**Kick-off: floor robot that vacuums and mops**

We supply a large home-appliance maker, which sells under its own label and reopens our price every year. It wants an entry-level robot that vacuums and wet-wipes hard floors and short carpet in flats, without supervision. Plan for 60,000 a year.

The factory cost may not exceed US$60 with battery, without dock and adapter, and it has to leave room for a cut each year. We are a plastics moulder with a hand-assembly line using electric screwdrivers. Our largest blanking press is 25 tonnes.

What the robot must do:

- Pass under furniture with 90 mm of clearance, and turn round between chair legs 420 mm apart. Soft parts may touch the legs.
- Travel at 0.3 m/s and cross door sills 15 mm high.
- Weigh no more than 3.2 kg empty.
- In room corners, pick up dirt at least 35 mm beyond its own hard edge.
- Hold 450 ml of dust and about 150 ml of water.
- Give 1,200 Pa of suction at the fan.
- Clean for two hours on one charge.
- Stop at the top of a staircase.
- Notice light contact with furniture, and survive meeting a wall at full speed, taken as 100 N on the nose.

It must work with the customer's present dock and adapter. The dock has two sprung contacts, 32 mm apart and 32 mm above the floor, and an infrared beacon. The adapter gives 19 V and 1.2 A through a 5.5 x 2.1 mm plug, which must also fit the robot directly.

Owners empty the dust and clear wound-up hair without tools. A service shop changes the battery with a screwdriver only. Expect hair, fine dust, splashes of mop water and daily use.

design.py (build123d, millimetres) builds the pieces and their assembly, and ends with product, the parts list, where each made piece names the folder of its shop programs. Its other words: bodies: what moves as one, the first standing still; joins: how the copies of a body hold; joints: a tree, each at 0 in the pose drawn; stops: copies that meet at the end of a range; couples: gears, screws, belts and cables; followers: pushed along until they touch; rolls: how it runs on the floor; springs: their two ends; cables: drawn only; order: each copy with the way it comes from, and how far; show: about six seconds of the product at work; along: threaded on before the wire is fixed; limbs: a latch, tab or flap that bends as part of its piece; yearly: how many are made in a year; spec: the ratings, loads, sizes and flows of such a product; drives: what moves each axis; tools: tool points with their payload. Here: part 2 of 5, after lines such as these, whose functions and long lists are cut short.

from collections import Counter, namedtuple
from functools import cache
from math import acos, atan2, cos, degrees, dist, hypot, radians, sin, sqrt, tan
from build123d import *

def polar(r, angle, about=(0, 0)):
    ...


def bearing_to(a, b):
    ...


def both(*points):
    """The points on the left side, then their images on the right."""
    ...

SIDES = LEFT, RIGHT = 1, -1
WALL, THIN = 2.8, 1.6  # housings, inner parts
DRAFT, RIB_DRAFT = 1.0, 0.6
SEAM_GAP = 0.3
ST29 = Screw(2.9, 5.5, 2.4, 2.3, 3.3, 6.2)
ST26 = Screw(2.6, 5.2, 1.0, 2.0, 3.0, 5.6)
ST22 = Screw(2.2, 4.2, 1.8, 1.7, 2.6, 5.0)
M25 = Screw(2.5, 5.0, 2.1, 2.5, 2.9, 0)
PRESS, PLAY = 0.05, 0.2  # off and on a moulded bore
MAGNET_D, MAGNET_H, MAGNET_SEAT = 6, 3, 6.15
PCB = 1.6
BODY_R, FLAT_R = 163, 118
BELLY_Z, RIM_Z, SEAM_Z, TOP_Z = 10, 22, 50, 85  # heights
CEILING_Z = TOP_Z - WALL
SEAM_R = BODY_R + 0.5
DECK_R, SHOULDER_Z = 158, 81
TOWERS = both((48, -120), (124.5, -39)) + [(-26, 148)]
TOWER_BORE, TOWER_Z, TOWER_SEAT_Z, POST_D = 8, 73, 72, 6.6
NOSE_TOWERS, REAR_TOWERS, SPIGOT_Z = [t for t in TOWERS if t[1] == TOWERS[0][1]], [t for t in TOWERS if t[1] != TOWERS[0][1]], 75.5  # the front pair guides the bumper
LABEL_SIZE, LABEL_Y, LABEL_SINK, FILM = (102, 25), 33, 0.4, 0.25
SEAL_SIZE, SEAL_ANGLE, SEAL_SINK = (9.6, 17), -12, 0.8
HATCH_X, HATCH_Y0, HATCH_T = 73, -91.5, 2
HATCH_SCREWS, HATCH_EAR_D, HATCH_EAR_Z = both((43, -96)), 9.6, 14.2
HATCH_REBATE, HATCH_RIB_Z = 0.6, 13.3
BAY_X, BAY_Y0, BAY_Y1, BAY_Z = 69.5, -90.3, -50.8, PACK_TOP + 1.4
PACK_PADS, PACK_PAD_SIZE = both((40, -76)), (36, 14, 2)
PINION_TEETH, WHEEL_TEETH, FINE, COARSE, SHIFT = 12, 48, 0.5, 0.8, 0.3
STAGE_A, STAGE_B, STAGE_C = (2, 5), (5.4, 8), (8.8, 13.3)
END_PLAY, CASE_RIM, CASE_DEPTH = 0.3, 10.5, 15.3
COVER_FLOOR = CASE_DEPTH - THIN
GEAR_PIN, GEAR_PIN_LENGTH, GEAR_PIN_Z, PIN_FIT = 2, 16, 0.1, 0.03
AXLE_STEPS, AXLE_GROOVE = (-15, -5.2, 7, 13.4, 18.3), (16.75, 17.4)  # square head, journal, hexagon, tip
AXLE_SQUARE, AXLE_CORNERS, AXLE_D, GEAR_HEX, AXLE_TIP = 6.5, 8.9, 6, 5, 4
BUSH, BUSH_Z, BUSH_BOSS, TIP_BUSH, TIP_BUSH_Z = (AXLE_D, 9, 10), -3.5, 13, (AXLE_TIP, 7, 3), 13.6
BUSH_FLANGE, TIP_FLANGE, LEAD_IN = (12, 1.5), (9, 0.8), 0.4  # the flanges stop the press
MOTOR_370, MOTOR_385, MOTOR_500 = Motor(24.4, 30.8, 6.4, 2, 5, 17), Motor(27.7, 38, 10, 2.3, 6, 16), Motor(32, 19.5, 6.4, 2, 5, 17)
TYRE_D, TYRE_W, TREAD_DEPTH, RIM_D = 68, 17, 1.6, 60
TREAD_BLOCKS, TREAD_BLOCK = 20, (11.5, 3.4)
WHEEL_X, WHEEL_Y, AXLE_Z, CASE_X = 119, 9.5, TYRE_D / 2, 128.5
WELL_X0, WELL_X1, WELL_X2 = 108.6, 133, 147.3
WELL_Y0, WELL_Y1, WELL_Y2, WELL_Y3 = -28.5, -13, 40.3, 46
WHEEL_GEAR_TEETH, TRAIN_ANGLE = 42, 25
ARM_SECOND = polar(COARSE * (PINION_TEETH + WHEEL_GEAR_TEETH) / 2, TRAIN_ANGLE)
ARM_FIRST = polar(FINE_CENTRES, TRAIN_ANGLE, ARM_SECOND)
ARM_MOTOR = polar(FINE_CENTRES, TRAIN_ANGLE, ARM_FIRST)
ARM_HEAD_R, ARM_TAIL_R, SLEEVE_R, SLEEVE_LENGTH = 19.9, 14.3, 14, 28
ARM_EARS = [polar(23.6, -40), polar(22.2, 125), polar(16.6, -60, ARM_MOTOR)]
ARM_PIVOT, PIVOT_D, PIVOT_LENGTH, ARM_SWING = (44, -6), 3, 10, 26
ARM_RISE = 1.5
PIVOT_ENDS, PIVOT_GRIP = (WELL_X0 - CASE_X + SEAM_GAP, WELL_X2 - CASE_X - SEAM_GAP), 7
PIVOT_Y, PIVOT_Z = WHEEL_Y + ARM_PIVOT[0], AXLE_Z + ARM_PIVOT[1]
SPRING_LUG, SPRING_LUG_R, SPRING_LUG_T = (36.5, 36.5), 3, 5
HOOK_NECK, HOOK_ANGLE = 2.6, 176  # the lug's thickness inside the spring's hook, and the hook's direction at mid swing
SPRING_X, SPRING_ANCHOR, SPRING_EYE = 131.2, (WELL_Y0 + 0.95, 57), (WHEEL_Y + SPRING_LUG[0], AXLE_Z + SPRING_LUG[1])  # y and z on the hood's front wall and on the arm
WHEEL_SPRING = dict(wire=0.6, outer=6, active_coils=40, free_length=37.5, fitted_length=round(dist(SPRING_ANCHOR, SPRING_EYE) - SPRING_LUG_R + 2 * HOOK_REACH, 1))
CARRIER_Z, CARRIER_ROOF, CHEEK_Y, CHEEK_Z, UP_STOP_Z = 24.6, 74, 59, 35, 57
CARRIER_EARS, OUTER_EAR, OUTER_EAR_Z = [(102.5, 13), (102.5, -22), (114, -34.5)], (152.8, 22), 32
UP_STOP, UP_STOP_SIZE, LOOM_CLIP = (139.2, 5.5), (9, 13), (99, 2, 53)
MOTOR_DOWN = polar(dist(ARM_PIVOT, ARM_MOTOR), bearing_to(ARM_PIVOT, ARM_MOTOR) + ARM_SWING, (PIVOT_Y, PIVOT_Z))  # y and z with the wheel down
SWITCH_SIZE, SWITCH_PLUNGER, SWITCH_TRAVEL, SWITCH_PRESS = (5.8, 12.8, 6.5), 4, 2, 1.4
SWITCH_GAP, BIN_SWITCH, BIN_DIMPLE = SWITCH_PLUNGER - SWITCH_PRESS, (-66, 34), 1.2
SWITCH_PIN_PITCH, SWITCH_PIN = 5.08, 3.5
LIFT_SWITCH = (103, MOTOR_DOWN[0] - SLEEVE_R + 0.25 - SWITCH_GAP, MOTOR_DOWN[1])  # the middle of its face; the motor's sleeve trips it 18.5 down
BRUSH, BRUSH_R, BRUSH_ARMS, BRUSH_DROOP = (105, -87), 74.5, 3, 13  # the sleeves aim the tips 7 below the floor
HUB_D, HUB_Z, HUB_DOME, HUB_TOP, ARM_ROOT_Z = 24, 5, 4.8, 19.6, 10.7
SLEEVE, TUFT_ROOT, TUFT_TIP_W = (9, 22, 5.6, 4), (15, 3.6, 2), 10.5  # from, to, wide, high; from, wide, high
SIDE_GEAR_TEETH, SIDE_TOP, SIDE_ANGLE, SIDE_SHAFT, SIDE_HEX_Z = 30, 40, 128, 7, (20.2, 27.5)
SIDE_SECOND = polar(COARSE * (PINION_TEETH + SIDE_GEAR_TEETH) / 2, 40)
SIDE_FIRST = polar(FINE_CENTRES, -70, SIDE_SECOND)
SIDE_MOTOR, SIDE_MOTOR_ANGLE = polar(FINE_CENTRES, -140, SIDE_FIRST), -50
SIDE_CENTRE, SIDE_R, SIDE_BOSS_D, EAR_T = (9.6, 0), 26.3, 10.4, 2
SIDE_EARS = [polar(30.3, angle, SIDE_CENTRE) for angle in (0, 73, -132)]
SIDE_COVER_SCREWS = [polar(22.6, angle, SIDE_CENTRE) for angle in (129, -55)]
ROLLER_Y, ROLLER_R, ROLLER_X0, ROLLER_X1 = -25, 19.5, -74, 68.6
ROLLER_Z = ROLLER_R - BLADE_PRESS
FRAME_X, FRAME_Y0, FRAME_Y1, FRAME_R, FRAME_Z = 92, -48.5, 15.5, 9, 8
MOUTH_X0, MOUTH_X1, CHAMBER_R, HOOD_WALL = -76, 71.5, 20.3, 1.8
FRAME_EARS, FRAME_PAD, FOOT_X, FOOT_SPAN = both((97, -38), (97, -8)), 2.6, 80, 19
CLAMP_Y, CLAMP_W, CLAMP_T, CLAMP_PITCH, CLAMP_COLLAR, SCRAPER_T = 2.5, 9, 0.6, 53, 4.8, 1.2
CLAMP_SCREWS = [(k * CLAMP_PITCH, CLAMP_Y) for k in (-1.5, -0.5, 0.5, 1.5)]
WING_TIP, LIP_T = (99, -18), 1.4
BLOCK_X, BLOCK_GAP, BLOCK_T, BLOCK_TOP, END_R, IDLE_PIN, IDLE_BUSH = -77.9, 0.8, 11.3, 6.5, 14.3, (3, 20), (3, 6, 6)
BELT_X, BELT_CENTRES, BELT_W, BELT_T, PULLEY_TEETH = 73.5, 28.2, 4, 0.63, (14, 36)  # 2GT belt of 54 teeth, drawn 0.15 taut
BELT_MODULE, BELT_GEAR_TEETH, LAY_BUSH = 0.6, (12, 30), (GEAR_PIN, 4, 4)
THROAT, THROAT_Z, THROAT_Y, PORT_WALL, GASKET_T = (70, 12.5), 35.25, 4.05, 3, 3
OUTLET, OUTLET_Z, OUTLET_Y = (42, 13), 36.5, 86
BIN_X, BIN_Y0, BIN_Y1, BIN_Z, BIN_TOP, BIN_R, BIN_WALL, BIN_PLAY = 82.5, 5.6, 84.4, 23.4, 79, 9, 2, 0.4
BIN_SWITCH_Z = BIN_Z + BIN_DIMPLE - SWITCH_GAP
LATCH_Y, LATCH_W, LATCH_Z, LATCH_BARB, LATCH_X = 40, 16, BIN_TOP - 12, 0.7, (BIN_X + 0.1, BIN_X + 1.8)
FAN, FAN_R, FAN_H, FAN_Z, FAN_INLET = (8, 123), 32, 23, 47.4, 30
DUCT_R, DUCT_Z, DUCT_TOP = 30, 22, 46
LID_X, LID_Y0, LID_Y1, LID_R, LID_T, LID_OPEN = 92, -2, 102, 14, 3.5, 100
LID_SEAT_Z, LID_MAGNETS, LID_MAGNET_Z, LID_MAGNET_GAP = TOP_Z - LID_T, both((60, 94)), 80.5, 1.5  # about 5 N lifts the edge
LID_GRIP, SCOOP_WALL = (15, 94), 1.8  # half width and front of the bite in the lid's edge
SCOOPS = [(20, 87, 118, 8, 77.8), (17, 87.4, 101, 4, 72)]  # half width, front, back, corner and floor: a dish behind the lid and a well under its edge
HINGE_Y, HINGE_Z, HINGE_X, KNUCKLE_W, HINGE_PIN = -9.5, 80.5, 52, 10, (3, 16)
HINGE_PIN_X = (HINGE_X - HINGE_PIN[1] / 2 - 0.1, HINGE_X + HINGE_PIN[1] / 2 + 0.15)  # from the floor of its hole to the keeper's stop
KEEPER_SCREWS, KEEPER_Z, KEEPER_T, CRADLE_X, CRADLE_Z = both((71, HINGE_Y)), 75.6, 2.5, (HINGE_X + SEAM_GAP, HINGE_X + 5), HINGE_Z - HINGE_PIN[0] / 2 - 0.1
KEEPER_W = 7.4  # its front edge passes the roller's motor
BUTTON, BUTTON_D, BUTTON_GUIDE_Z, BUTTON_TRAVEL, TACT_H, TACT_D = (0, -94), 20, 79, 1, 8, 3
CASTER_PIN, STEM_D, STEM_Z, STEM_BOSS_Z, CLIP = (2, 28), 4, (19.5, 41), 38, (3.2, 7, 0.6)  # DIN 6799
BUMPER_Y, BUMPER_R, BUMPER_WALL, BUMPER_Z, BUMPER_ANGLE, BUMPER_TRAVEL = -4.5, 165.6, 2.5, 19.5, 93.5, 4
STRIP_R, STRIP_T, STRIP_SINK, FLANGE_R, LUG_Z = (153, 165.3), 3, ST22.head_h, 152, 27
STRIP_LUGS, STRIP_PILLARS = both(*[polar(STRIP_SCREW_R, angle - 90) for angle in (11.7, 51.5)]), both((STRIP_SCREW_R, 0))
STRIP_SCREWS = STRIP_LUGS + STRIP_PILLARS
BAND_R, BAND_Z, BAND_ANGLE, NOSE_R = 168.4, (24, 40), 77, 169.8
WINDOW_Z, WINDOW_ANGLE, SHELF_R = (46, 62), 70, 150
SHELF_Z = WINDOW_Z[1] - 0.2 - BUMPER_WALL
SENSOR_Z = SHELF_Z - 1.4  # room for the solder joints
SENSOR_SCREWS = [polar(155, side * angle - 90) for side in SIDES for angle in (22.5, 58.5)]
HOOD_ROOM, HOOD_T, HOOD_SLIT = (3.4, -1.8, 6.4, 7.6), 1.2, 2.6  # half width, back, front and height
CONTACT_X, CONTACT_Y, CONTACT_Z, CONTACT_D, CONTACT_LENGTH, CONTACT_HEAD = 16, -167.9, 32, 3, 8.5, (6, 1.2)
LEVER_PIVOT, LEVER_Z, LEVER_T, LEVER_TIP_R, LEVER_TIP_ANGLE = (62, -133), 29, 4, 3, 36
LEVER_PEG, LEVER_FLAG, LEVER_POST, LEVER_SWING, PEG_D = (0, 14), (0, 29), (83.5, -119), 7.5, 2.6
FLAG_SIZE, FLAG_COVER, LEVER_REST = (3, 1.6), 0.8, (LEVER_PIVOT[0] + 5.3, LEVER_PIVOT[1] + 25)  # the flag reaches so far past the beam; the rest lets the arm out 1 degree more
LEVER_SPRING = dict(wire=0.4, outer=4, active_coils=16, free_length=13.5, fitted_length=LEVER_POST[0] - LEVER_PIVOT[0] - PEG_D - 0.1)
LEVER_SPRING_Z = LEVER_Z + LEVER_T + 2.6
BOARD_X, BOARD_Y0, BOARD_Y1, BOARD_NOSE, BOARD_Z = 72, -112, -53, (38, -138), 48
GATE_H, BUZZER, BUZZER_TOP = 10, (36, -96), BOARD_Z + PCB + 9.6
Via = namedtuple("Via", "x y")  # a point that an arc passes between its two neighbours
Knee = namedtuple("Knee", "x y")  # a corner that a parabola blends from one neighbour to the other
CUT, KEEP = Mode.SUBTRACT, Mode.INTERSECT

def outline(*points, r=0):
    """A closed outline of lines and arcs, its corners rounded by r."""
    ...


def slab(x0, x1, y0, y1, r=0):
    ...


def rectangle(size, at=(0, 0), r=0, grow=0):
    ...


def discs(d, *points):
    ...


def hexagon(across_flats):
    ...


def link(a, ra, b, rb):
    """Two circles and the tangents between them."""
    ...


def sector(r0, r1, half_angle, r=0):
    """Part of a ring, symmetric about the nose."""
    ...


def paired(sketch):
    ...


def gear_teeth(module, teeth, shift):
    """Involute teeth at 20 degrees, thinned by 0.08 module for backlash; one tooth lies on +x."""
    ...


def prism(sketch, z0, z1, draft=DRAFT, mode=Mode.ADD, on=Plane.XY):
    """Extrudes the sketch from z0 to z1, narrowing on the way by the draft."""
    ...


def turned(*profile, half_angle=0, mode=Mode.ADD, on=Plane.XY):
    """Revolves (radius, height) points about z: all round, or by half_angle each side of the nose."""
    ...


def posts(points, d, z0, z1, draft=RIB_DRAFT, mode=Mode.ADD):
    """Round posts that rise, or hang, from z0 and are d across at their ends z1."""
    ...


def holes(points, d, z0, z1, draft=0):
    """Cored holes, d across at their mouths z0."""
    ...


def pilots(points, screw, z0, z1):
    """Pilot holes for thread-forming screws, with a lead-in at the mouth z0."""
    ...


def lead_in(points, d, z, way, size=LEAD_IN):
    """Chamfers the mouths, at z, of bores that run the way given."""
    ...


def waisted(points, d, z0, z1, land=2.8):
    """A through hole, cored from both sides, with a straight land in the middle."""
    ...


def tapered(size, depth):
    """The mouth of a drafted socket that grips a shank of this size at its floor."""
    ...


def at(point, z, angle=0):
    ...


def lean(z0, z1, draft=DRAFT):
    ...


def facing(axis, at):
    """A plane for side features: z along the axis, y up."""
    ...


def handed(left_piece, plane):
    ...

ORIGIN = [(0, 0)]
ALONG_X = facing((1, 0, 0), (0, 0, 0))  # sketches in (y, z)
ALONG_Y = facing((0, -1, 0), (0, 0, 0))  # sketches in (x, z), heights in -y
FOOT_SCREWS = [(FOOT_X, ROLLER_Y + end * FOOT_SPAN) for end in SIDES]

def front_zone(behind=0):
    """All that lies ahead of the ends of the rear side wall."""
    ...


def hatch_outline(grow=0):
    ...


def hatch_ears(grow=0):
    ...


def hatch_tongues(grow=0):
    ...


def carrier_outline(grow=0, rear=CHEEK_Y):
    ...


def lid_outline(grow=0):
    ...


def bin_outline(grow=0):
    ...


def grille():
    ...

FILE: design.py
@cache
def make_top_cover():
    """Deck, rear skirt and the well for the bin"""
    deck_foot, skirt_z, inner_r = SHOULDER_Z + 0.4, SHOULDER_Z - 5, SEAM_R - WALL
    hinge_gap = (TOP_Z - HINGE_Z) * (1 + sin(radians(LID_OPEN - 90))) / cos(radians(LID_OPEN - 90))  # the lid's tab stops on this edge
    with BuildPart() as cover:
        turned((0, TOP_Z), (DECK_R - 2.1, TOP_Z), Via(DECK_R - 0.7, TOP_Z - 0.55), (DECK_R - 0.05, TOP_Z - 2), (DECK_R, deck_foot), Via(161.6, skirt_z + 3.7), (SEAM_R - 0.4, skirt_z),
               (SEAM_R, SEAM_Z), (SEAM_R - 1.1, SEAM_Z), (SEAM_R - 1.15, SEAM_Z + 1.7), (inner_r, SEAM_Z + 1.7), (inner_r - 0.35, skirt_z - 0.2), Via(159.4, skirt_z + 2.4),
               (DECK_R - WALL, skirt_z + 3.3), (DECK_R - WALL - 0.1, CEILING_Z), (0, CEILING_Z))
        prism(front_zone(), SEAM_Z - 1, deck_foot, mode=CUT)
        # Seat of the lid and well of the bin
        prism(Pos(0, -0.1) * lid_outline(SEAM_GAP + WALL), TOP_Z - 1, LID_SEAT_Z - WALL)
        for half, y0, y1, r, floor in SCOOPS:
            prism(slab(-half - SCOOP_WALL, half + SCOOP_WALL, y0 - SCOOP_WALL, y1 + SCOOP_WALL, r + SCOOP_WALL), TOP_Z - 1, floor - SCOOP_WALL)
        prism(bin_outline(BIN_PLAY + WALL), LID_SEAT_Z, BIN_Z - WALL)
        prism(rectangle((2 * LATCH_X[1] + 4.6, LATCH_W + 5), (0, LATCH_Y), 1), LID_SEAT_Z, LATCH_Z - 7, RIB_DRAFT)
        posts(LID_MAGNETS, MAGNET_D + 7, LID_SEAT_Z - 1, LID_MAGNET_Z - 2)
        posts(LID_MAGNETS, MAGNET_D + 3.6, LID_SEAT_Z - 1, LID_MAGNET_Z - LID_MAGNET_GAP - MAGNET_H - THIN)
        prism(lid_outline(SEAM_GAP) + Pos(0, -1.3) * lid_outline(SEAM_GAP - 0.1), TOP_Z, LID_SEAT_Z, mode=CUT)
        for half, y0, y1, r, floor in SCOOPS:
            prism(slab(-half, half, y0, y1, r), TOP_Z, floor, mode=CUT)
        prism(bin_outline(BIN_PLAY), LID_SEAT_Z, BIN_Z, mode=CUT)
        prism(rectangle((2 * LATCH_X[1], LATCH_W), (0, LATCH_Y), 0.5, 0.6), LID_SEAT_Z, LATCH_Z - 5, RIB_DRAFT, CUT)
        holes(LID_MAGNETS, MAGNET_D + 4, LID_SEAT_Z, LID_MAGNET_Z - 0.2, DRAFT)
        holes(LID_MAGNETS, MAGNET_SEAT, LID_SEAT_Z, LID_MAGNET_Z - LID_MAGNET_GAP - MAGNET_H)
        # The roller's throat and the fan duct reach the bin through notches
        prism(rectangle((THROAT[0] + 2 * PORT_WALL + 2, 9), (0, BIN_Y0 - 1.6)), BIN_Z - WALL - 1, THROAT_Z + THROAT[1] / 2 + PORT_WALL + 0.6, mode=CUT)
        prism(rectangle((OUTLET[0] + 2 * PORT_WALL + 2, 9), (FAN[0], BIN_Y1 + 1.6)), BIN_Z - WALL - 1, DUCT_TOP + 0.6, mode=CUT)
        prism(rectangle(SWITCH_SIZE, BIN_SWITCH, 0.5, 0.6), BIN_Z - WALL, BIN_SWITCH_Z + 0.1, 0, CUT)
        holes([BIN_SWITCH], 4, BIN_Z - WALL, BIN_Z)
        cradles = Sketch() + [slab(x, x + 2.4, HINGE_Y - 5, HINGE_Y + 4.6) for x in CRADLE_X]
        prism(paired(cradles - rectangle((2 * LID_X, HINGE_PIN[0] + PLAY), (0, HINGE_Y))), CEILING_Z, CRADLE_Z, 0)
        prism(slab(-HINGE_X - SEAM_GAP, HINGE_X + SEAM_GAP, HINGE_Y - hinge_gap, LID_Y0 + 0.5), TOP_Z, LID_SEAT_Z - WALL - 1, mode=CUT)
        prism(grille(), -BODY_R - 3, -BODY_R + 10, 0, CUT, ALONG_Y)
        # Posts, ribs and the button's guide
        posts(REAR_TOWERS, POST_D, CEILING_Z + 1, TOWER_SEAT_Z)
        with Locations(*NOSE_TOWERS):
            turned((0, CEILING_Z + 1), (POST_D / 2 + 0.08, CEILING_Z + 1), (POST_D / 2, SPIGOT_Z + 0.6), (POST_D / 2 - 0.6, SPIGOT_Z), (0, SPIGOT_Z))
        prism(paired(slab(TOWERS[0][0] - 6.5, TOWERS[0][0] + 6.5, TOWERS[0][1] - 0.8, TOWERS[0][1] + 0.8)), CEILING_Z + 1, SHOULDER_Z + PLAY)
        prism(paired(slab(WELL_X0 + 4, WELL_X2 - 1, 17, 18.6)), CEILING_Z + 1, CARRIER_ROOF + THIN)
        ribs = [sector(r, r + 1.5, 62) for r in (60, 112, 142)] + [Rot(0, 0, angle) * slab(-0.75, 0.75, -143, -60.5) for angle in (-60, -35, -12, 12, 35, 60)]
        prism(Sketch() + ribs - rectangle((18, 50), (TOWERS[0][0], -128)) - rectangle((18, 50), (-TOWERS[0][0], -128)), CEILING_Z + 1, CEILING_Z - 3, 0)
        rays = [link(polar(r, angle), 0.9, polar(156, angle), 0.9) for r, angle in ((114, 27), (130, 42), (126, 57), (112, 72))]
        prism(paired(Sketch() + rays) + Rot(0, 0, 180) * sector(140, 141.8, 64), CEILING_Z + 1, CEILING_Z - 6, RIB_DRAFT)
        prism(paired(rectangle((1.8, 5.5), (LIFT_SWITCH[0] - SWITCH_SIZE[0] / 2 - 0.95, LIFT_SWITCH[1] - SWITCH_SIZE[2] / 2))), CEILING_Z + 1, LIFT_SWITCH[2] - 2, RIB_DRAFT)  # shuts the lift switch in
        posts(KEEPER_SCREWS, ST22.boss, CEILING_Z + 1, KEEPER_Z)
        posts([BUTTON], BUTTON_D + 3.8, CEILING_Z + 1, BUTTON_GUIDE_Z)
        holes([BUTTON], BUTTON_D + 0.3, BUTTON_GUIDE_Z, TOP_Z, RIB_DRAFT)
        lead_in([BUTTON], BUTTON_D + 0.3, BUTTON_GUIDE_Z, 1, 0.7)
        # Sound tube and holes over the buzzer
        posts([BUZZER], 15.6, CEILING_Z + 1, BUZZER_TOP + 0.6)
        holes([BUZZER], 12.6, BUZZER_TOP + 0.6, CEILING_Z, RIB_DRAFT)
        holes([BUZZER, *[polar(4, 60 * k, BUZZER) for k in range(6)]], 2.2, CEILING_Z, TOP_Z, DRAFT)
        pilots(REAR_TOWERS, ST29, TOWER_SEAT_Z, CEILING_Z)
        pilots(NOSE_TOWERS, ST29, SPIGOT_Z, CEILING_Z + 0.8)
        pilots(KEEPER_SCREWS, ST22, KEEPER_Z, CEILING_Z + 1)
    return cover.part


def make_lid():
    knuckle_r = TOP_Z - HINGE_Z
    with BuildPart() as lid:
        prism(lid_outline() - slab(-LID_GRIP[0], LID_GRIP[0], LID_GRIP[1], LID_Y1 + 10, 6), LID_SEAT_Z, TOP_Z)
        tab = outline((LID_Y0 + 1, TOP_Z), (HINGE_Y, TOP_Z), Via(HINGE_Y - knuckle_r, HINGE_Z), (HINGE_Y, HINGE_Z - knuckle_r), Via(*polar(knuckle_r, -45, (HINGE_Y, HINGE_Z))),
                      (HINGE_Y + knuckle_r, HINGE_Z), (HINGE_Y + knuckle_r + 1, LID_SEAT_Z), (LID_Y0 + 1, LID_SEAT_Z))
        prism(tab, -HINGE_X, HINGE_X, 0, on=ALONG_X)
        prism(slab(KNUCKLE_W - HINGE_X, HINGE_X - KNUCKLE_W, HINGE_Y - 5, LID_Y0), HINGE_Z - 5, LID_SEAT_Z, mode=CUT)
        for side in SIDES:
            prism(discs(HINGE_PIN[0] + PIN_FIT, (HINGE_Y, HINGE_Z)), side * HINGE_X, side * HINGE_PIN_X[0], 0, CUT, ALONG_X)
        prism(paired(slab(59, 61, 25, 65)), LID_SEAT_Z, BIN_TOP + 2 + PLAY, 0)  # keeps the bin on its switch
        posts(LID_MAGNETS, MAGNET_D + 3, LID_SEAT_Z, LID_MAGNET_Z)
        holes(LID_MAGNETS, MAGNET_SEAT, LID_MAGNET_Z, LID_MAGNET_Z + MAGNET_H)
    return lid.part


def make_hinge_keeper():
    """Its ribs shut the lid's pins into their cradles under the deck"""
    with BuildPart() as keeper:
        prism(link(KEEPER_SCREWS[0], KEEPER_W / 2, KEEPER_SCREWS[1], KEEPER_W / 2), KEEPER_Z - KEEPER_T, KEEPER_Z)
        prism(paired(Sketch() + [slab(x + 0.4, x + 2, HINGE_Y - 3.6, HINGE_Y + 3.6) for x in CRADLE_X]), KEEPER_Z, CRADLE_Z)
        prism(paired(slab(HINGE_PIN_X[1], HINGE_PIN_X[1] + THIN, HINGE_Y - 1.4, HINGE_Y + 1.4)), KEEPER_Z, HINGE_Z + 0.6, RIB_DRAFT)
        holes(KEEPER_SCREWS, ST22.clearance, KEEPER_Z, KEEPER_Z - KEEPER_T)
    return keeper.part


def make_button():
    """Start button; its hollow stem is pressed on the main board's switch, and the lamp shines through it"""
    r, top, foot = BUTTON_D / 2, TOP_Z + 0.4, BOARD_Z + PCB + TACT_H
    with BuildPart() as button:
        turned((0, top), (r - 0.9, top), Via(r - 0.35, top - 0.25), (r - 0.1, top - 0.8), (r, BUTTON_GUIDE_Z), (r + 2, BUTTON_GUIDE_Z), (r + 2.05, BUTTON_GUIDE_Z - THIN),
               (r - THIN, BUTTON_GUIDE_Z - THIN), (r - THIN - 0.1, top - 1.8), (2.9, top - 1.8), (2.6, foot - 3), (0, foot - 3))
        holes(ORIGIN, TACT_D - PRESS, foot - 3, foot)
        holes(ORIGIN, 2.3, foot, top - 1.8, RIB_DRAFT)
        lead_in(ORIGIN, TACT_D - PRESS, foot - 3, 1)
    return button.part


def make_battery_hatch():
    with BuildPart() as hatch:
        prism(hatch_outline() & slab(-90, 90, -120, FRAME_Y0 - SEAM_GAP), BELLY_Z, BELLY_Z + HATCH_T, 2)
        prism(hatch_ears(-0.05) & slab(-90, 90, -120, BAY_Y0 - 0.4), BELLY_Z, HATCH_EAR_Z, 2)
        # Ribs that locate the hatch in the bay and carry the pack
        ribs = slab(-BAY_X + 0.5, BAY_X - 0.5, BAY_Y0 + 0.4, BAY_Y1 - 0.4, 2) - paired(slab(0.7, BAY_X - 1.9, BAY_Y0 + 1.8, BAY_Y1 - 1.8))
        prism(ribs, BELLY_Z + HATCH_T, HATCH_RIB_Z, 2)
        prism(hatch_tongues(), BELLY_Z + HATCH_REBATE, BELLY_Z + HATCH_T, 2)
        prism(slab(3 - HATCH_X, HATCH_X - 3, FRAME_Y0 - 1.6, FRAME_Y0), BELLY_Z, BELLY_Z + HATCH_REBATE, 0, CUT)
        holes(HATCH_SCREWS, ST29.head_d + 0.9, BELLY_Z, BELLY_Z + ST29.head_h, 2)
        holes(HATCH_SCREWS, ST29.clearance, BELLY_Z, HATCH_EAR_Z)
    return hatch.part


def flat_piece(sketch, thickness):
    with BuildPart() as piece:
        prism(sketch, 0, thickness, 0)
    return piece.part


def make_pack_pad():
    """Holds the pack down on the hatch"""
    return flat_piece(rectangle(PACK_PAD_SIZE, r=2), PACK_PAD_SIZE[2])


def make_rating_label():
    return flat_piece(rectangle(LABEL_SIZE, r=2), FILM)


def make_warranty_seal():
    return flat_piece(rectangle(SEAL_SIZE, r=1), FILM)


# ---------------------------------------------------------------- bumper


def bumper_face(z):
    """Outer radius of the shell at a height."""
    return BUMPER_R - lean(BUMPER_Z, z, RIB_DRAFT)


def window_profile(grow=0):
    (z0, z1), r = WINDOW_Z, bumper_face(WINDOW_Z[0]) - BUMPER_WALL
    return (r - 0.6, z0 - grow), (r + 4.4, z0 - 0.4 - grow), (r + 4.4, z1 + 0.4 + grow), (r - 0.6, z1 + grow)


def contact_holes(d):
    return discs(d, *both((CONTACT_X, CONTACT_Z)))


@cache
def make_bumper_shell():
    crown_z, flange_z = SHOULDER_Z - 5, SHOULDER_Z - BUMPER_WALL
    crown_r = bumper_face(crown_z)
    x, post_y = TOWERS[0][0], TOWERS[0][1] - BUMPER_Y
    slot_r = POST_D / 2 + 0.2
    slot = lambda grow: paired(link((x, post_y - 0.15), slot_r + grow, (x, post_y - BUMPER_TRAVEL + 0.15), slot_r + grow))
    with BuildPart() as shell:
        turned((BUMPER_R, BUMPER_Z), (crown_r, crown_z), Via(crown_r - 1.5, crown_z + 3.55), (crown_r - 5, SHOULDER_Z), (FLANGE_R, SHOULDER_Z), (FLANGE_R, flange_z + 0.3), (crown_r - 5, flange_z),
               Via(*polar(5 - BUMPER_WALL, 45, (crown_r - 5, crown_z))), (crown_r - BUMPER_WALL, crown_z), (BUMPER_R - BUMPER_WALL, BUMPER_Z), half_angle=BUMPER_ANGLE)
        turned(*window_profile(), half_angle=WINDOW_ANGLE, mode=CUT)
        # Slotted tongues that ride on the front towers
        prism(paired(link((x, post_y), 7, (x, 8 - FLANGE_R - 3), 7) + slab(x - 7, x + 7, -FLANGE_R, 5 - FLANGE_R)) & discs(2 * FLANGE_R + 8), flange_z, SHOULDER_Z, 0)
        prism(slot(1.8), flange_z, TOWER_Z)
        prism(paired(slab(x - 0.7, x + 0.7, -FLANGE_R, post_y - BUMPER_TRAVEL - slot_r - 0.6)), flange_z, flange_z - 3)
        prism(slot(lean(TOWER_Z, SHOULDER_Z, RIB_DRAFT)), SHOULDER_Z, TOWER_Z, RIB_DRAFT, CUT)
        # Lugs for the strip, posts for the window and its board
        posts(STRIP_LUGS, ST22.boss, LUG_Z, BUMPER_Z)
        posts(STRIP_PILLARS, ST22.boss - 0.6, flange_z + 0.5, BUMPER_Z)
        posts(SENSOR_SCREWS, ST22.boss, flange_z + 0.5, SHELF_Z + BUMPER_WALL)
        pilots(STRIP_SCREWS, ST22, BUMPER_Z, LUG_Z - 1.4)
        pilots(SENSOR_SCREWS, ST22, SHELF_Z + BUMPER_WALL, flange_z)
        prism(contact_holes(CONTACT_D - PRESS), BUMPER_R - 5, BUMPER_R + 2, 0, CUT, ALONG_Y)
    return shell.part


def make_bumper_band():
    """The raised rubbing band, with the swell at the nose."""
    z0, z1 = BAND_Z
    inner, on = bumper_face(z0), lambda r, angle: polar(r, angle - 90)
    left = [on(NOSE_R, 7.5), Via(*on(NOSE_R - 0.6, 9.6)), on(BAND_R, 11.5), Via(*on(BAND_R, 45)), on(BAND_R, BAND_ANGLE - 1), on(inner + 1.1, BAND_ANGLE), on(inner - 2, BAND_ANGLE)]
    right = [Via(-p.x, p.y) if isinstance(p, Via) else (-p[0], p[1]) for p in left[::-1]]
    with BuildPart() as band:
        prism(outline(*left, Via(0, 2 - inner), *right, Via(0, -NOSE_R)), z0, z1, RIB_DRAFT)
        turned((0, z0), (inner, z0), (bumper_face(z1), z1), (0, z1), mode=CUT)
        prism(contact_holes(CONTACT_HEAD[0] + 2.4), -CONTACT_Y, NOSE_R + 1, 0, CUT, ALONG_Y)
        prism(contact_holes(CONTACT_D + 0.3), BUMPER_R - 5, NOSE_R, 0, CUT, ALONG_Y)
    return band.part


def make_bumper_strip():
    """Clears a 15 mm sill by 1.5, with its screws flush."""
    z = BUMPER_Z - STRIP_T
    with BuildPart() as strip:
        prism(sector(*STRIP_R, BUMPER_ANGLE, 0.8), z, BUMPER_Z, 2)
        turned((STRIP_R[0], z + 1), (STRIP_R[0] + 3.5, BUMPER_Z), (STRIP_R[0], BUMPER_Z), mode=CUT)  # slides under the belly
        holes(STRIP_SCREWS, ST22.head_d + 0.5, z, z + STRIP_SINK)
        holes(STRIP_SCREWS, ST22.clearance, z, BUMPER_Z)
    return strip.part


def make_bumper_window():
    """Passes infrared; its shelf carries the sensor board"""
    z0, z1 = WINDOW_Z[0] + 0.2, SHELF_Z + BUMPER_WALL
    with BuildPart() as window:
        turned((bumper_face(z0), z0), (bumper_face(z1), z1), (SHELF_R, z1), (SHELF_R, SHELF_Z), (bumper_face(SHELF_Z) - BUMPER_WALL, SHELF_Z),
               (bumper_face(z0) - BUMPER_WALL, z0), half_angle=WINDOW_ANGLE - 0.1)
        posts(SENSOR_SCREWS, ST22.boss - 0.6, SHELF_Z, SENSOR_Z)
        holes(SENSOR_SCREWS, ST22.clearance, SENSOR_Z, z1)
    return window.part


def make_receiver_hood():
    """Shades a receiver at the nose but for a slit: the two see 20 degrees each way, and both see the dock only straight ahead"""
    half, back, front, height = HOOD_ROOM
    with BuildPart() as hood:
        prism(slab(-half - HOOD_T, half + HOOD_T, -front - HOOD_T, HOOD_T - back, 1.5), 0, height + HOOD_T)
        prism(slab(-half, half, -front, -back, 0.5) + slab(-HOOD_SLIT / 2, HOOD_SLIT / 2, -front - 2 * HOOD_T, 0), 0, height, mode=CUT)
    return hood.part


def contact_profile():
    r, (head_d, head_h), length = CONTACT_D / 2, CONTACT_HEAD, CONTACT_LENGTH
    return [(0, -length), (r - 0.3, -length), (r, 0.4 - length), (r, 0), (head_d / 2, 0), (head_d / 2, head_h - 0.4), (head_d / 2 - 0.4, head_h), (0, head_h)]


def make_charging_contact():
    with BuildPart() as contact:
        turned(*contact_profile())
    return contact.part


def lever_tip():
    x, y = polar(bumper_face(LEVER_Z) - BUMPER_WALL - LEVER_TIP_R - 0.02, LEVER_TIP_ANGLE - 90, (0, BUMPER_Y))
    return x - LEVER_PIVOT[0], y - LEVER_PIVOT[1]


@cache
def make_left_bumper_arm():
    """Pushes the bumper out; its flag has left the light gate after 2 degrees, or 1.1 of the bumper's travel"""
    way, reach = bearing_to((0, BUMPER_Y), [a + b for a, b in zip(LEVER_PIVOT, lever_tip())]), LEVER_TIP_R
    with BuildPart() as arm:
        prism(link((0, 0), 4.4, lever_tip(), LEVER_TIP_R) + link((0, 0), 4.3, LEVER_FLAG, 2.6), 0, LEVER_T)
        prism(link(polar(8, bearing_to((0, 0), lever_tip())), 2.3, lever_tip(), 1.4) + link((0, 19), 1.5, (0, 25), 1.2), LEVER_T, THIN, mode=CUT)
        posts([LEVER_PEG], PEG_D, LEVER_T, LEVER_SPRING_Z - LEVER_Z + 3.5)
        prism(rectangle(FLAG_SIZE, (LEVER_FLAG[0] + FLAG_COVER - FLAG_SIZE[0] / 2, LEVER_FLAG[1])), LEVER_T, BOARD_Z - LEVER_Z - 4, RIB_DRAFT)
        ramp = outline((reach - 1, LEVER_T), (reach + 0.5, LEVER_T - 2.4), (reach + 0.5, LEVER_T))  # the shell slides down past the tip
        prism(ramp, -2 * reach, 2 * reach, 0, CUT, facing((*polar(1, way - 90), 0), (*lever_tip(), 0)))
        holes(ORIGIN, 4.7, 0, LEVER_T)
    return arm.part


def make_right_bumper_arm():
    return handed(make_left_bumper_arm(), Plane.YZ)


def spring(wire, outer, fitted_length, **_):
    return flat_piece(discs(outer) - discs(outer - 2 * wire), fitted_length)


def make_bumper_spring():
    return spring(**LEVER_SPRING)


# ---------------------------------------------------------------- gears and shafts


def pinion(module, teeth, shift, motor):
    """Pressed on until the shaft meets the floor of its bore."""
    with BuildPart() as gear:
        prism(gear_teeth(module, teeth, shift), STAGE_A[0], motor.reach + 1, 0)
        holes(ORIGIN, motor.shaft - PRESS, 0, motor.reach)
        lead_in(ORIGIN, motor.shaft - PRESS, STAGE_A[0], 1, 0.3)
    return gear.part


def make_motor_pinion():
    return pinion(FINE, PINION_TEETH, SHIFT, MOTOR_370)


def make_roller_pinion():
    return pinion(BELT_MODULE, BELT_GEAR_TEETH[0], SHIFT, MOTOR_385)

def compound_gear(wheel_stage, pinion_stage, module):
    rim_r = FINE * WHEEL_TEETH / 2 - 2.4
    with BuildPart() as gear:
        prism(gear_teeth(FINE, WHEEL_TEETH, -SHIFT), *wheel_stage, 0)
        prism(gear_teeth(module, PINION_TEETH, SHIFT), wheel_stage[1], pinion_stage[1] + 0.1, 0)
        prism(discs(2 * rim_r) - discs(5.4), wheel_stage[0], wheel_stage[1] - THIN, 3, CUT)
        holes(ORIGIN, GEAR_PIN + PLAY, 0, CASE_DEPTH)
        lead_in(ORIGIN, GEAR_PIN + PLAY, wheel_stage[0], 1, 0.3)
    return gear.part


def make_first_gear():
    return compound_gear(STAGE_A, STAGE_B, FINE)


def make_second_gear():
    return compound_gear(STAGE_B, STAGE_C, COARSE)


def hex_hub(rim_r):
    """Web, hub and hexagon bore of a wheel on the axle's inner end."""
    posts(ORIGIN, 9.6, STAGE_C[0], AXLE_STEPS[2])
    prism(discs(2 * rim_r) - discs(9.6), STAGE_C[1], STAGE_C[0] + 1.8, 2, CUT)
    prism(hexagon(GEAR_HEX - PRESS), 0, CASE_DEPTH, 0, CUT)
    prism(hexagon(GEAR_HEX + 0.55), AXLE_STEPS[2], AXLE_STEPS[2] + 0.7, 30, CUT)  # lead-in


def make_wheel_gear():
    with BuildPart() as gear:
        prism(gear_teeth(COARSE, WHEEL_GEAR_TEETH, -SHIFT), *STAGE_C, 0)
        hex_hub(COARSE * WHEEL_GEAR_TEETH / 2 - 3.4)
    return gear.part


def make_brush_gear():
    """Output gear of a side drive, with both its journals and the hexagon for the brush."""
    with BuildPart() as gear:
        prism(gear_teeth(COARSE, SIDE_GEAR_TEETH, -SHIFT), *STAGE_C, 0)
        prism(discs(COARSE * SIDE_GEAR_TEETH - 6.8) - discs(5.6), STAGE_C[0], STAGE_C[1] - 1.8, 2, CUT)
        posts(ORIGIN, 3, STAGE_C[0], THIN + END_PLAY)
        prism(discs(SIDE_SHAFT), STAGE_C[1], SIDE_HEX_Z[0], RIB_DRAFT)
        prism(hexagon(GEAR_HEX), *SIDE_HEX_Z, RIB_DRAFT)
        pilots(ORIGIN, ST22, SIDE_HEX_Z[1], STAGE_C[0] + 1)
    return gear.part


def headed_axle():
    start, journal, seat, tip, end = AXLE_STEPS
    with BuildPart() as axle:
        prism(rectangle((AXLE_SQUARE, AXLE_SQUARE)) & discs(AXLE_CORNERS), start, journal, 0)
        prism(discs(AXLE_D - 0.04), journal, seat, 0)
        prism(hexagon(GEAR_HEX), seat, tip, 0)
        turned((0, tip), (AXLE_TIP / 2 - 0.02, tip), (AXLE_TIP / 2 - 0.02, end - 0.4), (AXLE_TIP / 2 - 0.4, end), (0, end))
    return axle.part


def make_axle():
    with BuildPart() as axle:
        add(headed_axle())
        prism(discs(AXLE_D) - discs(CLIP[0]), *AXLE_GROOVE, 0, CUT)
    return axle.part


def motor_screws(motor, at, angle):
    return [polar(end * motor.screws / 2, angle, at) for end in SIDES]


def motor_seat(motor, at, angle):
    holes([at], motor.boss + 0.2, 0, THIN + 1)
    holes(motor_screws(motor, at, angle), M25.clearance, 0, THIN + 1)


def case_pin_seats(first, second, blind):
    """Thrust bosses for the two gear pins, which lie captive between case and cover; the motor's face shuts a hole that isn't blind."""
    posts([first], 5, THIN, STAGE_A[0] - 0.1)
    posts([second], 4.4, THIN, STAGE_B[0] - 0.2)
    posts(blind, 4.2, 0, -1.1)
    holes([first, second], GEAR_PIN + PIN_FIT, CASE_RIM, 0)


def pin_sockets(*pins):
    end = GEAR_PIN_Z + GEAR_PIN_LENGTH + 0.1
    posts(pins, 4.2, CASE_DEPTH, end + 1.1)
    holes(pins, GEAR_PIN + PIN_FIT, 0, end)


def cover_pin_seats(first, second):
    for pin, d, end in ((first, 4.4, STAGE_B[1] + END_PLAY), (second, 5, STAGE_C[1] + END_PLAY)):
        posts([pin], d, COVER_FLOOR, end)
        lead_in([pin], GEAR_PIN + PIN_FIT, end, 1)
    pin_sockets(first, second)


def bush_seat():
    start, end = BUSH_Z - 0.3, BUSH_Z + BUSH[2] - BUSH_FLANGE[1]
    prism(discs(BUSH_BOSS), 0, start)
    prism(discs(BUSH_BOSS), 0, end)
    waisted(ORIGIN, BUSH[1] - PRESS, start, end, 5)
    lead_in(ORIGIN, BUSH[1] - PRESS, end, -1)


def axle_tip_seat():
    end = TIP_BUSH_Z + TIP_BUSH[2] - TIP_FLANGE[1]
    posts(ORIGIN, TIP_BUSH[1] + 3.6, CASE_DEPTH, end)
    holes(ORIGIN, TIP_BUSH[1] - PRESS, CASE_RIM, end)
    lead_in(ORIGIN, TIP_BUSH[1] - PRESS, end, -1, 0.3)


# ---------------------------------------------------------------- drive wheels


def arm_outline(inset=0):
    return link((0, 0), ARM_HEAD_R - inset, ARM_MOTOR, ARM_TAIL_R - inset)


def arm_ears():
    return discs(ST22.boss + 0.6, *ARM_EARS)


@cache
def make_left_gear_case():
    """The wheel's gearbox, which is its suspension arm too."""
    stop = [polar(dist(ARM_PIVOT, p), bearing_to(ARM_PIVOT, p) + ARM_RISE, ARM_PIVOT) for p in ((-6, UP_STOP_Z - AXLE_Z), (3, UP_STOP_Z - AXLE_Z))]
    with BuildPart() as case:
        prism(arm_outline() + arm_ears(), 0, CASE_RIM, RIB_DRAFT)
        prism(discs(44), 0, THIN, 0)
        # Leg to the pivot, spring lug and the pad that meets the upper stop
        prism(link(ARM_FIRST, 11, ARM_PIVOT, 4.6), 0, 3.4, RIB_DRAFT)
        prism(link(polar(14, 66, ARM_FIRST), 4.2, SPRING_LUG, SPRING_LUG_R), 0, SPRING_LUG_T, RIB_DRAFT)
        prism(outline((-7, 16), *stop, (3, 16)), 0, CASE_RIM, RIB_DRAFT)
        for end in PIVOT_ENDS:
            posts([ARM_PIVOT], 7, 0, end)
        # A deep web ties the pivot's posts to the case and to the motor's sleeve
        web = link(ARM_PIVOT, 1.3, polar(SLEEVE_R - 0.2, bearing_to(ARM_MOTOR, ARM_PIVOT), ARM_MOTOR), 1.3)
        prism(web, 0, CASE_RIM, RIB_DRAFT)
        prism(web, 0, PIVOT_ENDS[0] + 1, RIB_DRAFT)
        prism(discs(2 * SLEEVE_R, ARM_MOTOR) - discs(MOTOR_370.d + 0.2, ARM_MOTOR), 0, -SLEEVE_LENGTH, RIB_DRAFT)
        for angle in (-115, -85, -58):
            loft([at((0, 0), z, angle) * slab(ARM_HEAD_R - 1, r, -half, half) for z, r, half in ((THIN, 21.8, 0.6), (8, ARM_HEAD_R - 0.2, 0.48))])
        prism(arm_outline(1.7), CASE_RIM, THIN, RIB_DRAFT, CUT)
        bush_seat()
        case_pin_seats(ARM_FIRST, ARM_SECOND, blind=[ARM_FIRST, ARM_SECOND])
        motor_seat(MOTOR_370, ARM_MOTOR, TRAIN_ANGLE + 90)
        for end in PIVOT_ENDS:
            way = 1 if end < 0 else -1
            holes([ARM_PIVOT], tapered(PIVOT_D, PIVOT_GRIP), end, end + way * PIVOT_GRIP, RIB_DRAFT)
            holes([ARM_PIVOT], PIVOT_D - 1, end + way * PIVOT_GRIP, 0, RIB_DRAFT)  # the pin stops on this step
            lead_in([ARM_PIVOT], PIVOT_D, end, way)
        # The spring's eye, with a flared groove for the hook in each face
        neck = [SPRING_X - CASE_X + end * HOOK_NECK / 2 for end in (-1, 1)]
        for face, floor in zip((0, SPRING_LUG_T), neck):
            prism(link(SPRING_LUG, 1.7, polar(SPRING_LUG_R + 1, HOOK_ANGLE, SPRING_LUG), 2.4), face, floor, DRAFT, CUT)
        holes([SPRING_LUG], 2.4, *neck, DRAFT)
        pilots(ARM_EARS, ST22, CASE_RIM, THIN)
    return case.part


def make_right_gear_case():
    return handed(make_left_gear_case(), Plane.XZ)


@cache
def make_left_gear_cover():
    with BuildPart() as cover:
        prism(arm_outline(0.1), CASE_RIM, CASE_DEPTH)
        chamfer(cover.edges().group_by(Axis.Z)[-1], 0.8)
        prism(arm_ears(), CASE_RIM, CASE_RIM + EAR_T, 0)
        prism(arm_outline(1.7), CASE_RIM, COVER_FLOOR, mode=CUT)
        cover_pin_seats(ARM_FIRST, ARM_SECOND)
        axle_tip_seat()
        holes(ARM_EARS, ST22.clearance, CASE_RIM, CASE_RIM + EAR_T)
    return cover.part


def make_right_gear_cover():
    return handed(make_left_gear_cover(), Plane.XZ)


def lift_pocket(grow):
    """Round the lift switch, in (y, z)."""
    _, face, z = LIFT_SWITCH
    return rectangle(SWITCH_SIZE[:0:-1], (face - SWITCH_SIZE[2] / 2, z), grow=grow)


def spring_windows():
    """In (x, z), cored from the front: the spring's hook goes round the bar between the two, and its coils pass the side wall in the larger."""
    z = SPRING_ANCHOR[1]
    return slab(SPRING_X - 3, SPRING_X - 1.3, z - 1.2, z + 1.2) + slab(SPRING_X + 1.1, WELL_X1 + THIN + 0.6, z - 4, z + 6.5)


@cache
def make_left_wheel_carrier():
    """Hood over the wheel with the arm's pivot, both its stops, the spring's anchor and the lift switch's pocket"""
    top = CARRIER_ROOF + THIN
    (stop_y, stop_z), (switch_x, switch_y, switch_z), (clip_x, clip_y, clip_z) = MOTOR_DOWN, LIFT_SWITCH, LOOM_CLIP
    mouth_x, wall_x = switch_x - SWITCH_SIZE[0] / 2, WELL_X0 - 0.6
    stop_y -= SLEEVE_R - lean(0, CASE_X - WELL_X0, RIB_DRAFT)
    with BuildPart() as carrier:
        prism(carrier_outline(THIN), CARRIER_Z, top, RIB_DRAFT)
        for x, y in CARRIER_EARS:
            prism(link((x, y), 3.6, (x + 5, y) if x < WELL_X0 else (x, y + 5), 4.5), CARRIER_Z, CARRIER_Z + EAR_T, 0)
        prism(link(OUTER_EAR, 3.6, (WELL_X2 - 1, OUTER_EAR[1]), 6), OUTER_EAR_Z, OUTER_EAR_Z + EAR_T, 0)
        prism(slab(WELL_X0 - WALL, WELL_X0, CARRIER_EARS[0][1], CHEEK_Y), CARRIER_Z, CHEEK_Z + 6, RIB_DRAFT)  # the inboard cheek takes the side loads
        prism(carrier_outline(0, CHEEK_Y + 5), CARRIER_Z, CARRIER_ROOF, RIB_DRAFT, CUT)
        rear = lambda y: outline((y - lean(stop_z, TOP_Z), TOP_Z), (y + lean(stop_z, CHEEK_Z), CHEEK_Z), (CHEEK_Y - 4, CHEEK_Z), (CHEEK_Y + 2, CHEEK_Z - 6), (CHEEK_Y + 2, TOP_Z))
        prism(rear(WELL_Y2 + 3), WELL_X0 - 3, WELL_X2 + 3, 0, CUT, ALONG_X)
        prism(rear(stop_y), WELL_X0 - 3, WELL_X0 + 2, 0, CUT, ALONG_X)
        prism(rectangle(UP_STOP_SIZE, UP_STOP, 2.4), CARRIER_ROOF, UP_STOP_Z, RIB_DRAFT)
        prism(rectangle(UP_STOP_SIZE, UP_STOP, 0.8, -THIN), top, UP_STOP_Z + 2.4, RIB_DRAFT, CUT)
        prism(spring_windows(), 3 - WELL_Y0, -WELL_Y1, 0, CUT, ALONG_Y)
        # On the inboard wall: the switch's pocket, open for plunger and terminals, and a clip that relieves the motor's loom
        prism(lift_pocket(THIN), wall_x, mouth_x, RIB_DRAFT, on=ALONG_X)
        prism(lift_pocket(0.15), mouth_x, mouth_x + SWITCH_SIZE[0] + 0.05, RIB_DRAFT, CUT, ALONG_X)
        prism(rectangle((4, 2.8), (switch_y + 1, switch_z)) + rectangle((4, 2 * SWITCH_PIN_PITCH + 1.4), (switch_y - SWITCH_SIZE[2] - 1, switch_z)), mouth_x, switch_x + 1.5, RIB_DRAFT, CUT, ALONG_X)
        prism(Sketch() + [rectangle((4, 1.8), (clip_y, clip_z + end * 2.2)) for end in SIDES], wall_x, clip_x - 2.5, RIB_DRAFT, on=ALONG_X)
        prism(discs(PIVOT_D + PLAY, (PIVOT_Y, PIVOT_Z)), WELL_X0 - 3, WELL_X2 + 3, 0, CUT, ALONG_X)
        holes([*CARRIER_EARS, OUTER_EAR], ST29.clearance, CARRIER_Z, OUTER_EAR_Z + EAR_T)
    return carrier.part


def make_right_wheel_carrier():
    return handed(make_left_wheel_carrier(), Plane.YZ)


def axle_in_wheel():
    return Pos(0, 0, CASE_X - WHEEL_X) * headed_axle()


@cache
def make_wheel():
    """Moulded round the axle's head and dished toward the gear case; the rib on its rim keys the tyre."""
    r, half, hub_end = RIM_D / 2, TYRE_W / 2, CASE_X - WHEEL_X + BUSH_Z - 0.5
    with BuildPart() as wheel:
        turned((0, -half), (r - 0.15, -half), (r, -0.8), (r + 0.8, -0.75), (r + 0.85, 0), (r + 0.8, 0.75), (r, 0.8), (r - 0.15, half), (r - 2, half), (r - 2.3, 2 - half),
               (6.3, 2 - half), (6.1, hub_end), (0, hub_end))
        with PolarLocations(0, 6, start_angle=30):
            prism(slab(5.5, r - 1.5, -0.8, 0.8), 2 - half, hub_end - 1, RIB_DRAFT)
        add(axle_in_wheel(), mode=CUT)
    return wheel.part


@cache
def make_tyre():
    """Two rows of staggered blocks that overlap at the crown."""
    r, half, (length, width) = TYRE_D / 2, TYRE_W / 2, TREAD_BLOCK
    block = slab(r - TREAD_DEPTH - 1, r + 1, -width / 2, width / 2) & discs(TYRE_D)
    with BuildPart() as tyre:
        turned((RIM_D / 2 - 0.5, -half), (r - TREAD_DEPTH - 0.15, -half), (r - TREAD_DEPTH, 0), (r - TREAD_DEPTH - 0.15, half), (RIM_D / 2 - 0.5, half))
        for row in SIDES:
            with PolarLocations(0, TREAD_BLOCKS, start_angle=90 + (row < 0) * 180 / TREAD_BLOCKS):
                prism(block, 0, row * half, RIB_DRAFT)
                prism(block, 0, row * (half - length), RIB_DRAFT)
        add(make_wheel(), mode=CUT)
    return tyre.part


def make_wheel_spring():
    """From one hook's seat on the hood's bar to the other's in the arm's eye"""
    return spring(**WHEEL_SPRING)


# ---------------------------------------------------------------- side brushes


def side_ears():
    return Sketch() + [link(ear, 3.5, polar(SIDE_R - 2, bearing_to(SIDE_CENTRE, ear), SIDE_CENTRE), 5) for ear in SIDE_EARS]


@cache
def make_left_brush_case():
    with BuildPart() as case:
        prism(discs(2 * SIDE_R, SIDE_CENTRE), CASE_RIM, 0)
        prism(side_ears(), CASE_RIM, CASE_RIM - EAR_T, 0)
        holes([SIDE_CENTRE], 2 * (SIDE_R - THIN), CASE_RIM, THIN, DRAFT)
        posts(ORIGIN, 6.2, THIN, STAGE_C[0] - END_PLAY)
        posts(SIDE_COVER_SCREWS, ST22.boss, THIN, CASE_RIM)
        pilots(SIDE_COVER_SCREWS, ST22, CASE_RIM, THIN)
        holes(ORIGIN, 3.1 + PLAY, CASE_RIM, THIN)
        case_pin_seats(SIDE_FIRST, SIDE_SECOND, blind=[SIDE_SECOND])
        motor_seat(MOTOR_500, SIDE_MOTOR, SIDE_MOTOR_ANGLE)
        holes(SIDE_EARS, ST29.clearance, 0, CASE_RIM)
    return case.part


def make_right_brush_case():
    return handed(make_left_brush_case(), Plane.XZ)


@cache
def make_left_brush_cover():
    """Its boss is the brush's main bearing and locates the drive in the chassis"""
    with BuildPart() as cover:
        prism(discs(2 * SIDE_R, SIDE_CENTRE), CASE_RIM, CASE_DEPTH)
        prism(side_ears(), CASE_RIM, CASE_RIM + EAR_T, 0)
        holes([SIDE_CENTRE], 2 * (SIDE_R - THIN), CASE_RIM, COVER_FLOOR, DRAFT)
        prism(discs(SIDE_BOSS_D), CASE_DEPTH, SIDE_HEX_Z[0] - 0.4)
        cover_pin_seats(SIDE_FIRST, SIDE_SECOND)
        posts(SIDE_COVER_SCREWS, ST22.boss, COVER_FLOOR, CASE_RIM)
        holes(SIDE_COVER_SCREWS, ST22.clearance, CASE_RIM, CASE_DEPTH, RIB_DRAFT)
        holes(ORIGIN, SIDE_SHAFT + PLAY, COVER_FLOOR, SIDE_HEX_Z[0], RIB_DRAFT)
        holes(SIDE_EARS, ST29.clearance, CASE_RIM, CASE_DEPTH)
    return cover.part


def make_right_brush_cover():
    return handed(make_left_brush_cover(), Plane.XZ)


def brush_arm(k):
    """Place of a sleeve and its tuft on the hub: x along the arm, drooping to the floor."""
    return Location((0, 0, ARM_ROOT_Z), (0, 0, 360 * k / BRUSH_ARMS)) * Rot(0, BRUSH_DROOP, 0)


@cache
def make_tuft():
    (start, width, height), strands = TUFT_ROOT, 5
    pitch, points = TUFT_TIP_W / strands, [(start, -width / 2), (SLEEVE[1] + 2, -width / 2)]
    for k in range(strands):
        middle, tip, parting = (k - (strands - 1) / 2) * pitch, BRUSH_R - 0.8 * (k % 2), BRUSH_R - 7 - 5 * (k % 2)
        points += [(tip, middle - 0.4 * pitch), (tip, middle + 0.4 * pitch)] + [(parting, (middle + pitch / 2) * parting / BRUSH_R)] * (k < strands - 1)
    slope, root = radians(BRUSH_DROOP), SLEEVE[1] + 2
    knee = (ARM_ROOT_Z - height / 2) / sin(slope)  # where the straight tuft would meet the floor

    def face(z):
        corner = (knee - z * tan(slope / 2), z)
        return [(start - 1, z), (root, z), Knee(*corner), polar(knee - root, BRUSH_DROOP, corner), polar(BRUSH_R, BRUSH_DROOP, corner)]

    with BuildPart() as tuft:
        prism(outline(*points, (root, width / 2), (start, width / 2)), -height, BRUSH_R, 0)
        prism(outline(*face(-height / 2), *face(height / 2)[::-1]), -TUFT_TIP_W, TUFT_TIP_W, 0, KEEP, ALONG_Y)
    return tuft.part


@cache
def make_brush_hub():
    """A dome with three sleeves, moulded round the tufts."""
    r, (start, end, width, height) = HUB_D / 2, SLEEVE
    hex_end, equator = SIDE_TOP - SIDE_HEX_Z[1], HUB_Z + HUB_DOME
    with BuildPart() as hub:
        turned((0, HUB_Z), (4.4, HUB_Z), Knee(r - 0.4, HUB_Z + 0.4), (r, equator), (r - 0.15, HUB_TOP), (r - 1.7, HUB_TOP), (r - 1.9, equator), Knee(r - 2.2, HUB_Z + 2.2),
               (4.7, HUB_Z + 2), (4.5, HUB_TOP), (0, HUB_TOP))
        with Locations(*[brush_arm(k) for k in range(BRUSH_ARMS)]):
            prism(slab(start, end, -width / 2, width / 2), height / 2, -height / 2, 2)
            add(make_tuft(), mode=CUT)
        prism(hexagon(GEAR_HEX + 0.1), HUB_TOP, hex_end, RIB_DRAFT, CUT)
        holes(ORIGIN, ST22.head_d + 1.4, HUB_Z, hex_end - 4.5, DRAFT)
        holes(ORIGIN, ST22.clearance, HUB_Z, hex_end)
    return hub.part


# ---------------------------------------------------------------- roller


def mouth_outline(grow=0):
    return slab(MOUTH_X0 - grow, MOUTH_X1 + grow, ROLLER_Y - CHAMBER_R - grow, ROLLER_Y + CHAMBER_R + grow, 1.5)


def block_pocket(grow=0):
    return slab(BLOCK_X - BLOCK_T - SEAM_GAP - grow, BLOCK_X + 0.2 + grow, ROLLER_Y - 19.5 - grow, ROLLER_Y + 18.4 + grow, 0.5)


def frame_ears(side):
    return Sketch() + [link((x, y), 3.8, (x - side * 7, y), 4.6) for x, y in FRAME_EARS if x * side > 0]


@cache
def make_roller_frame():
    floor, clamp_seat = FRAME_Z + 2.6, FRAME_Z + SCRAPER_T - 0.2
    rear_wall = ROLLER_Y + CHAMBER_R + HOOD_WALL
    inside = slab(THIN - FRAME_X, FRAME_X - THIN, FRAME_Y0 + THIN, FRAME_Y1 - THIN, FRAME_R - THIN)
    with BuildPart() as frame:
        prism(slab(-FRAME_X, FRAME_X, FRAME_Y0, FRAME_Y1, FRAME_R), ROLLER_Z, FRAME_Z)
        prism(frame_ears(LEFT) + frame_ears(RIGHT), ROLLER_Z, ROLLER_Z - THIN, 0)
        posts(FRAME_EARS[:2], 7.2, ROLLER_Z, ROLLER_Z + FRAME_PAD)
        # Hollow behind the mouth and round the belt drive
        prism(inside - slab(-FRAME_X, MOUTH_X1 + 1.7, FRAME_Y0, rear_wall), ROLLER_Z, floor, mode=CUT)
        posts(CLAMP_SCREWS, ST26.boss, floor, ROLLER_Z - 0.5)
        posts(FOOT_SCREWS, ST22.boss + 0.8, floor, ROLLER_Z)
        # Mouth, end block pocket, windows for the bearings and the belly of the belt case
        prism(mouth_outline(), ROLLER_Z, FRAME_Z, RIB_DRAFT, CUT)
        prism(block_pocket(), ROLLER_Z, FRAME_Z, RIB_DRAFT, CUT)
        prism(slab(BLOCK_X - 1, BELT_X + 1, ROLLER_Y - BUSH_BOSS / 2 - SEAM_GAP, ROLLER_Y + BUSH_BOSS / 2 + SEAM_GAP), ROLLER_Z, FRAME_Z, RIB_DRAFT, CUT)
        prism(slab(BELT_X - 0.25, FRAME_X - THIN - 0.15, ROLLER_Y - 12.3, ROLLER_Y + 12.3), floor, FRAME_Z, 0, CUT)
        prism(hatch_tongues(0.3), ROLLER_Z, BELLY_Z + HATCH_REBATE - 0.05, RIB_DRAFT, CUT)  # ledges for the hatch's tongues
        prism(slab(BLOCK_X - BLOCK_T - 1, BLOCK_X + 1, ROLLER_Y - 20.5, ROLLER_Y - 15.8), ROLLER_Z - 5, ROLLER_Z - 7.2, 0)  # ledge for the latch
        prism(slab(-FRAME_X - 1, FRAME_X + 1, CLAMP_Y - CLAMP_W / 2 - LIP_T - 0.2, CLAMP_Y + CLAMP_W / 2 + 0.2), FRAME_Z, clamp_seat, 0, CUT)
        prism(rectangle((6, CLIP[1] + 1.4), (FRAME_X, ROLLER_Y)), ROLLER_Z, ROLLER_Z - CLIP[1] / 2 - 0.7, RIB_DRAFT, CUT)  # clears the axle's clip
        posts(CLAMP_SCREWS, CLAMP_COLLAR, clamp_seat, FRAME_Z)  # the strip tightens on these, with the scraper squeezed by a sixth
        pilots(CLAMP_SCREWS, ST26, FRAME_Z, ROLLER_Z - 2)
        pilots(FOOT_SCREWS, ST22, ROLLER_Z, floor)
        holes(FRAME_EARS, ST29.clearance, ROLLER_Z - THIN, ROLLER_Z + FRAME_PAD)
    return frame.part


def throat_outline(grow=0):
    return rectangle(THROAT, (0, THROAT_Z), 1 + grow, grow)


def arch(r):
    return outline((ROLLER_Y + r, ROLLER_Z), Via(ROLLER_Y, ROLLER_Z + r), (ROLLER_Y - r, ROLLER_Z))


def vault(r, x0, x1):
    with BuildPart() as solid:
        prism(arch(r), x0, x1, 0, on=ALONG_X)
        prism(slab(x0, x1, ROLLER_Y - 2 * r, ROLLER_Y + 2 * r), ROLLER_Z, ROLLER_Z + r + 1, RIB_DRAFT, KEEP)
    return solid.part


@cache
def make_roller_hood():
    """The roller's chamber and the throat to the bin."""
    block_roof, (width, height) = ROLLER_Z + BLOCK_TOP + 0.1, THROAT
    throat_z0, throat_z1, back = THROAT_Z - height / 2, THROAT_Z + height / 2, ROLLER_Y + CHAMBER_R + HOOD_WALL + 0.1
    with BuildPart() as hood:
        add(vault(CHAMBER_R + HOOD_WALL, MOUTH_X0 - 1.7, MOUTH_X1 + 1.7))
        side = outline((ROLLER_Y - 7, throat_z1 - 4), (ROLLER_Y - 4, throat_z1 + PORT_WALL), (THROAT_Y, throat_z1 + PORT_WALL), (THROAT_Y, throat_z0 - PORT_WALL),
                       (back + 0.2, throat_z0 - PORT_WALL), (back, ROLLER_Z), (ROLLER_Y + 5, ROLLER_Z))
        with BuildPart():
            prism(side, -width, width, 0, on=ALONG_X)
            prism(slab(-width / 2 - PORT_WALL, width / 2 + PORT_WALL, -60, 20), ROLLER_Z, TOP_Z, RIB_DRAFT, KEEP)
        # Roof over the end block, and ears
        roof = lambda grow: slab(BLOCK_X - BLOCK_T - SEAM_GAP - grow, MOUTH_X0 + grow / 2 - 1.7, ROLLER_Y - 17.8 - grow, ROLLER_Y + 21.8 + grow)
        prism(roof(THIN), ROLLER_Z, block_roof + THIN)
        prism(frame_ears(RIGHT), ROLLER_Z, ROLLER_Z + FRAME_PAD, 0)
        for x, y in FOOT_SCREWS:
            prism(slab(MOUTH_X1, x + 5, y - 4, y + 4, 1), ROLLER_Z, ROLLER_Z + EAR_T, 0)
        prism(roof(0), ROLLER_Z, block_roof, mode=CUT)
        add(vault(CHAMBER_R, MOUTH_X0, MOUTH_X1), mode=CUT)
        prism(arch(BUSH_BOSS / 2 + PLAY), BLOCK_X - 1, BELT_X, 0, CUT, ALONG_X)
        prism(rectangle(THROAT, (0, THROAT_Z), 1), -THROAT_Y, -ROLLER_Y + 2, RIB_DRAFT, CUT, ALONG_Y)
        holes(FRAME_EARS[2:], ST29.clearance, ROLLER_Z, ROLLER_Z + FRAME_PAD)
        holes(FOOT_SCREWS, ST22.clearance, ROLLER_Z, ROLLER_Z + EAR_T)
    return hood.part
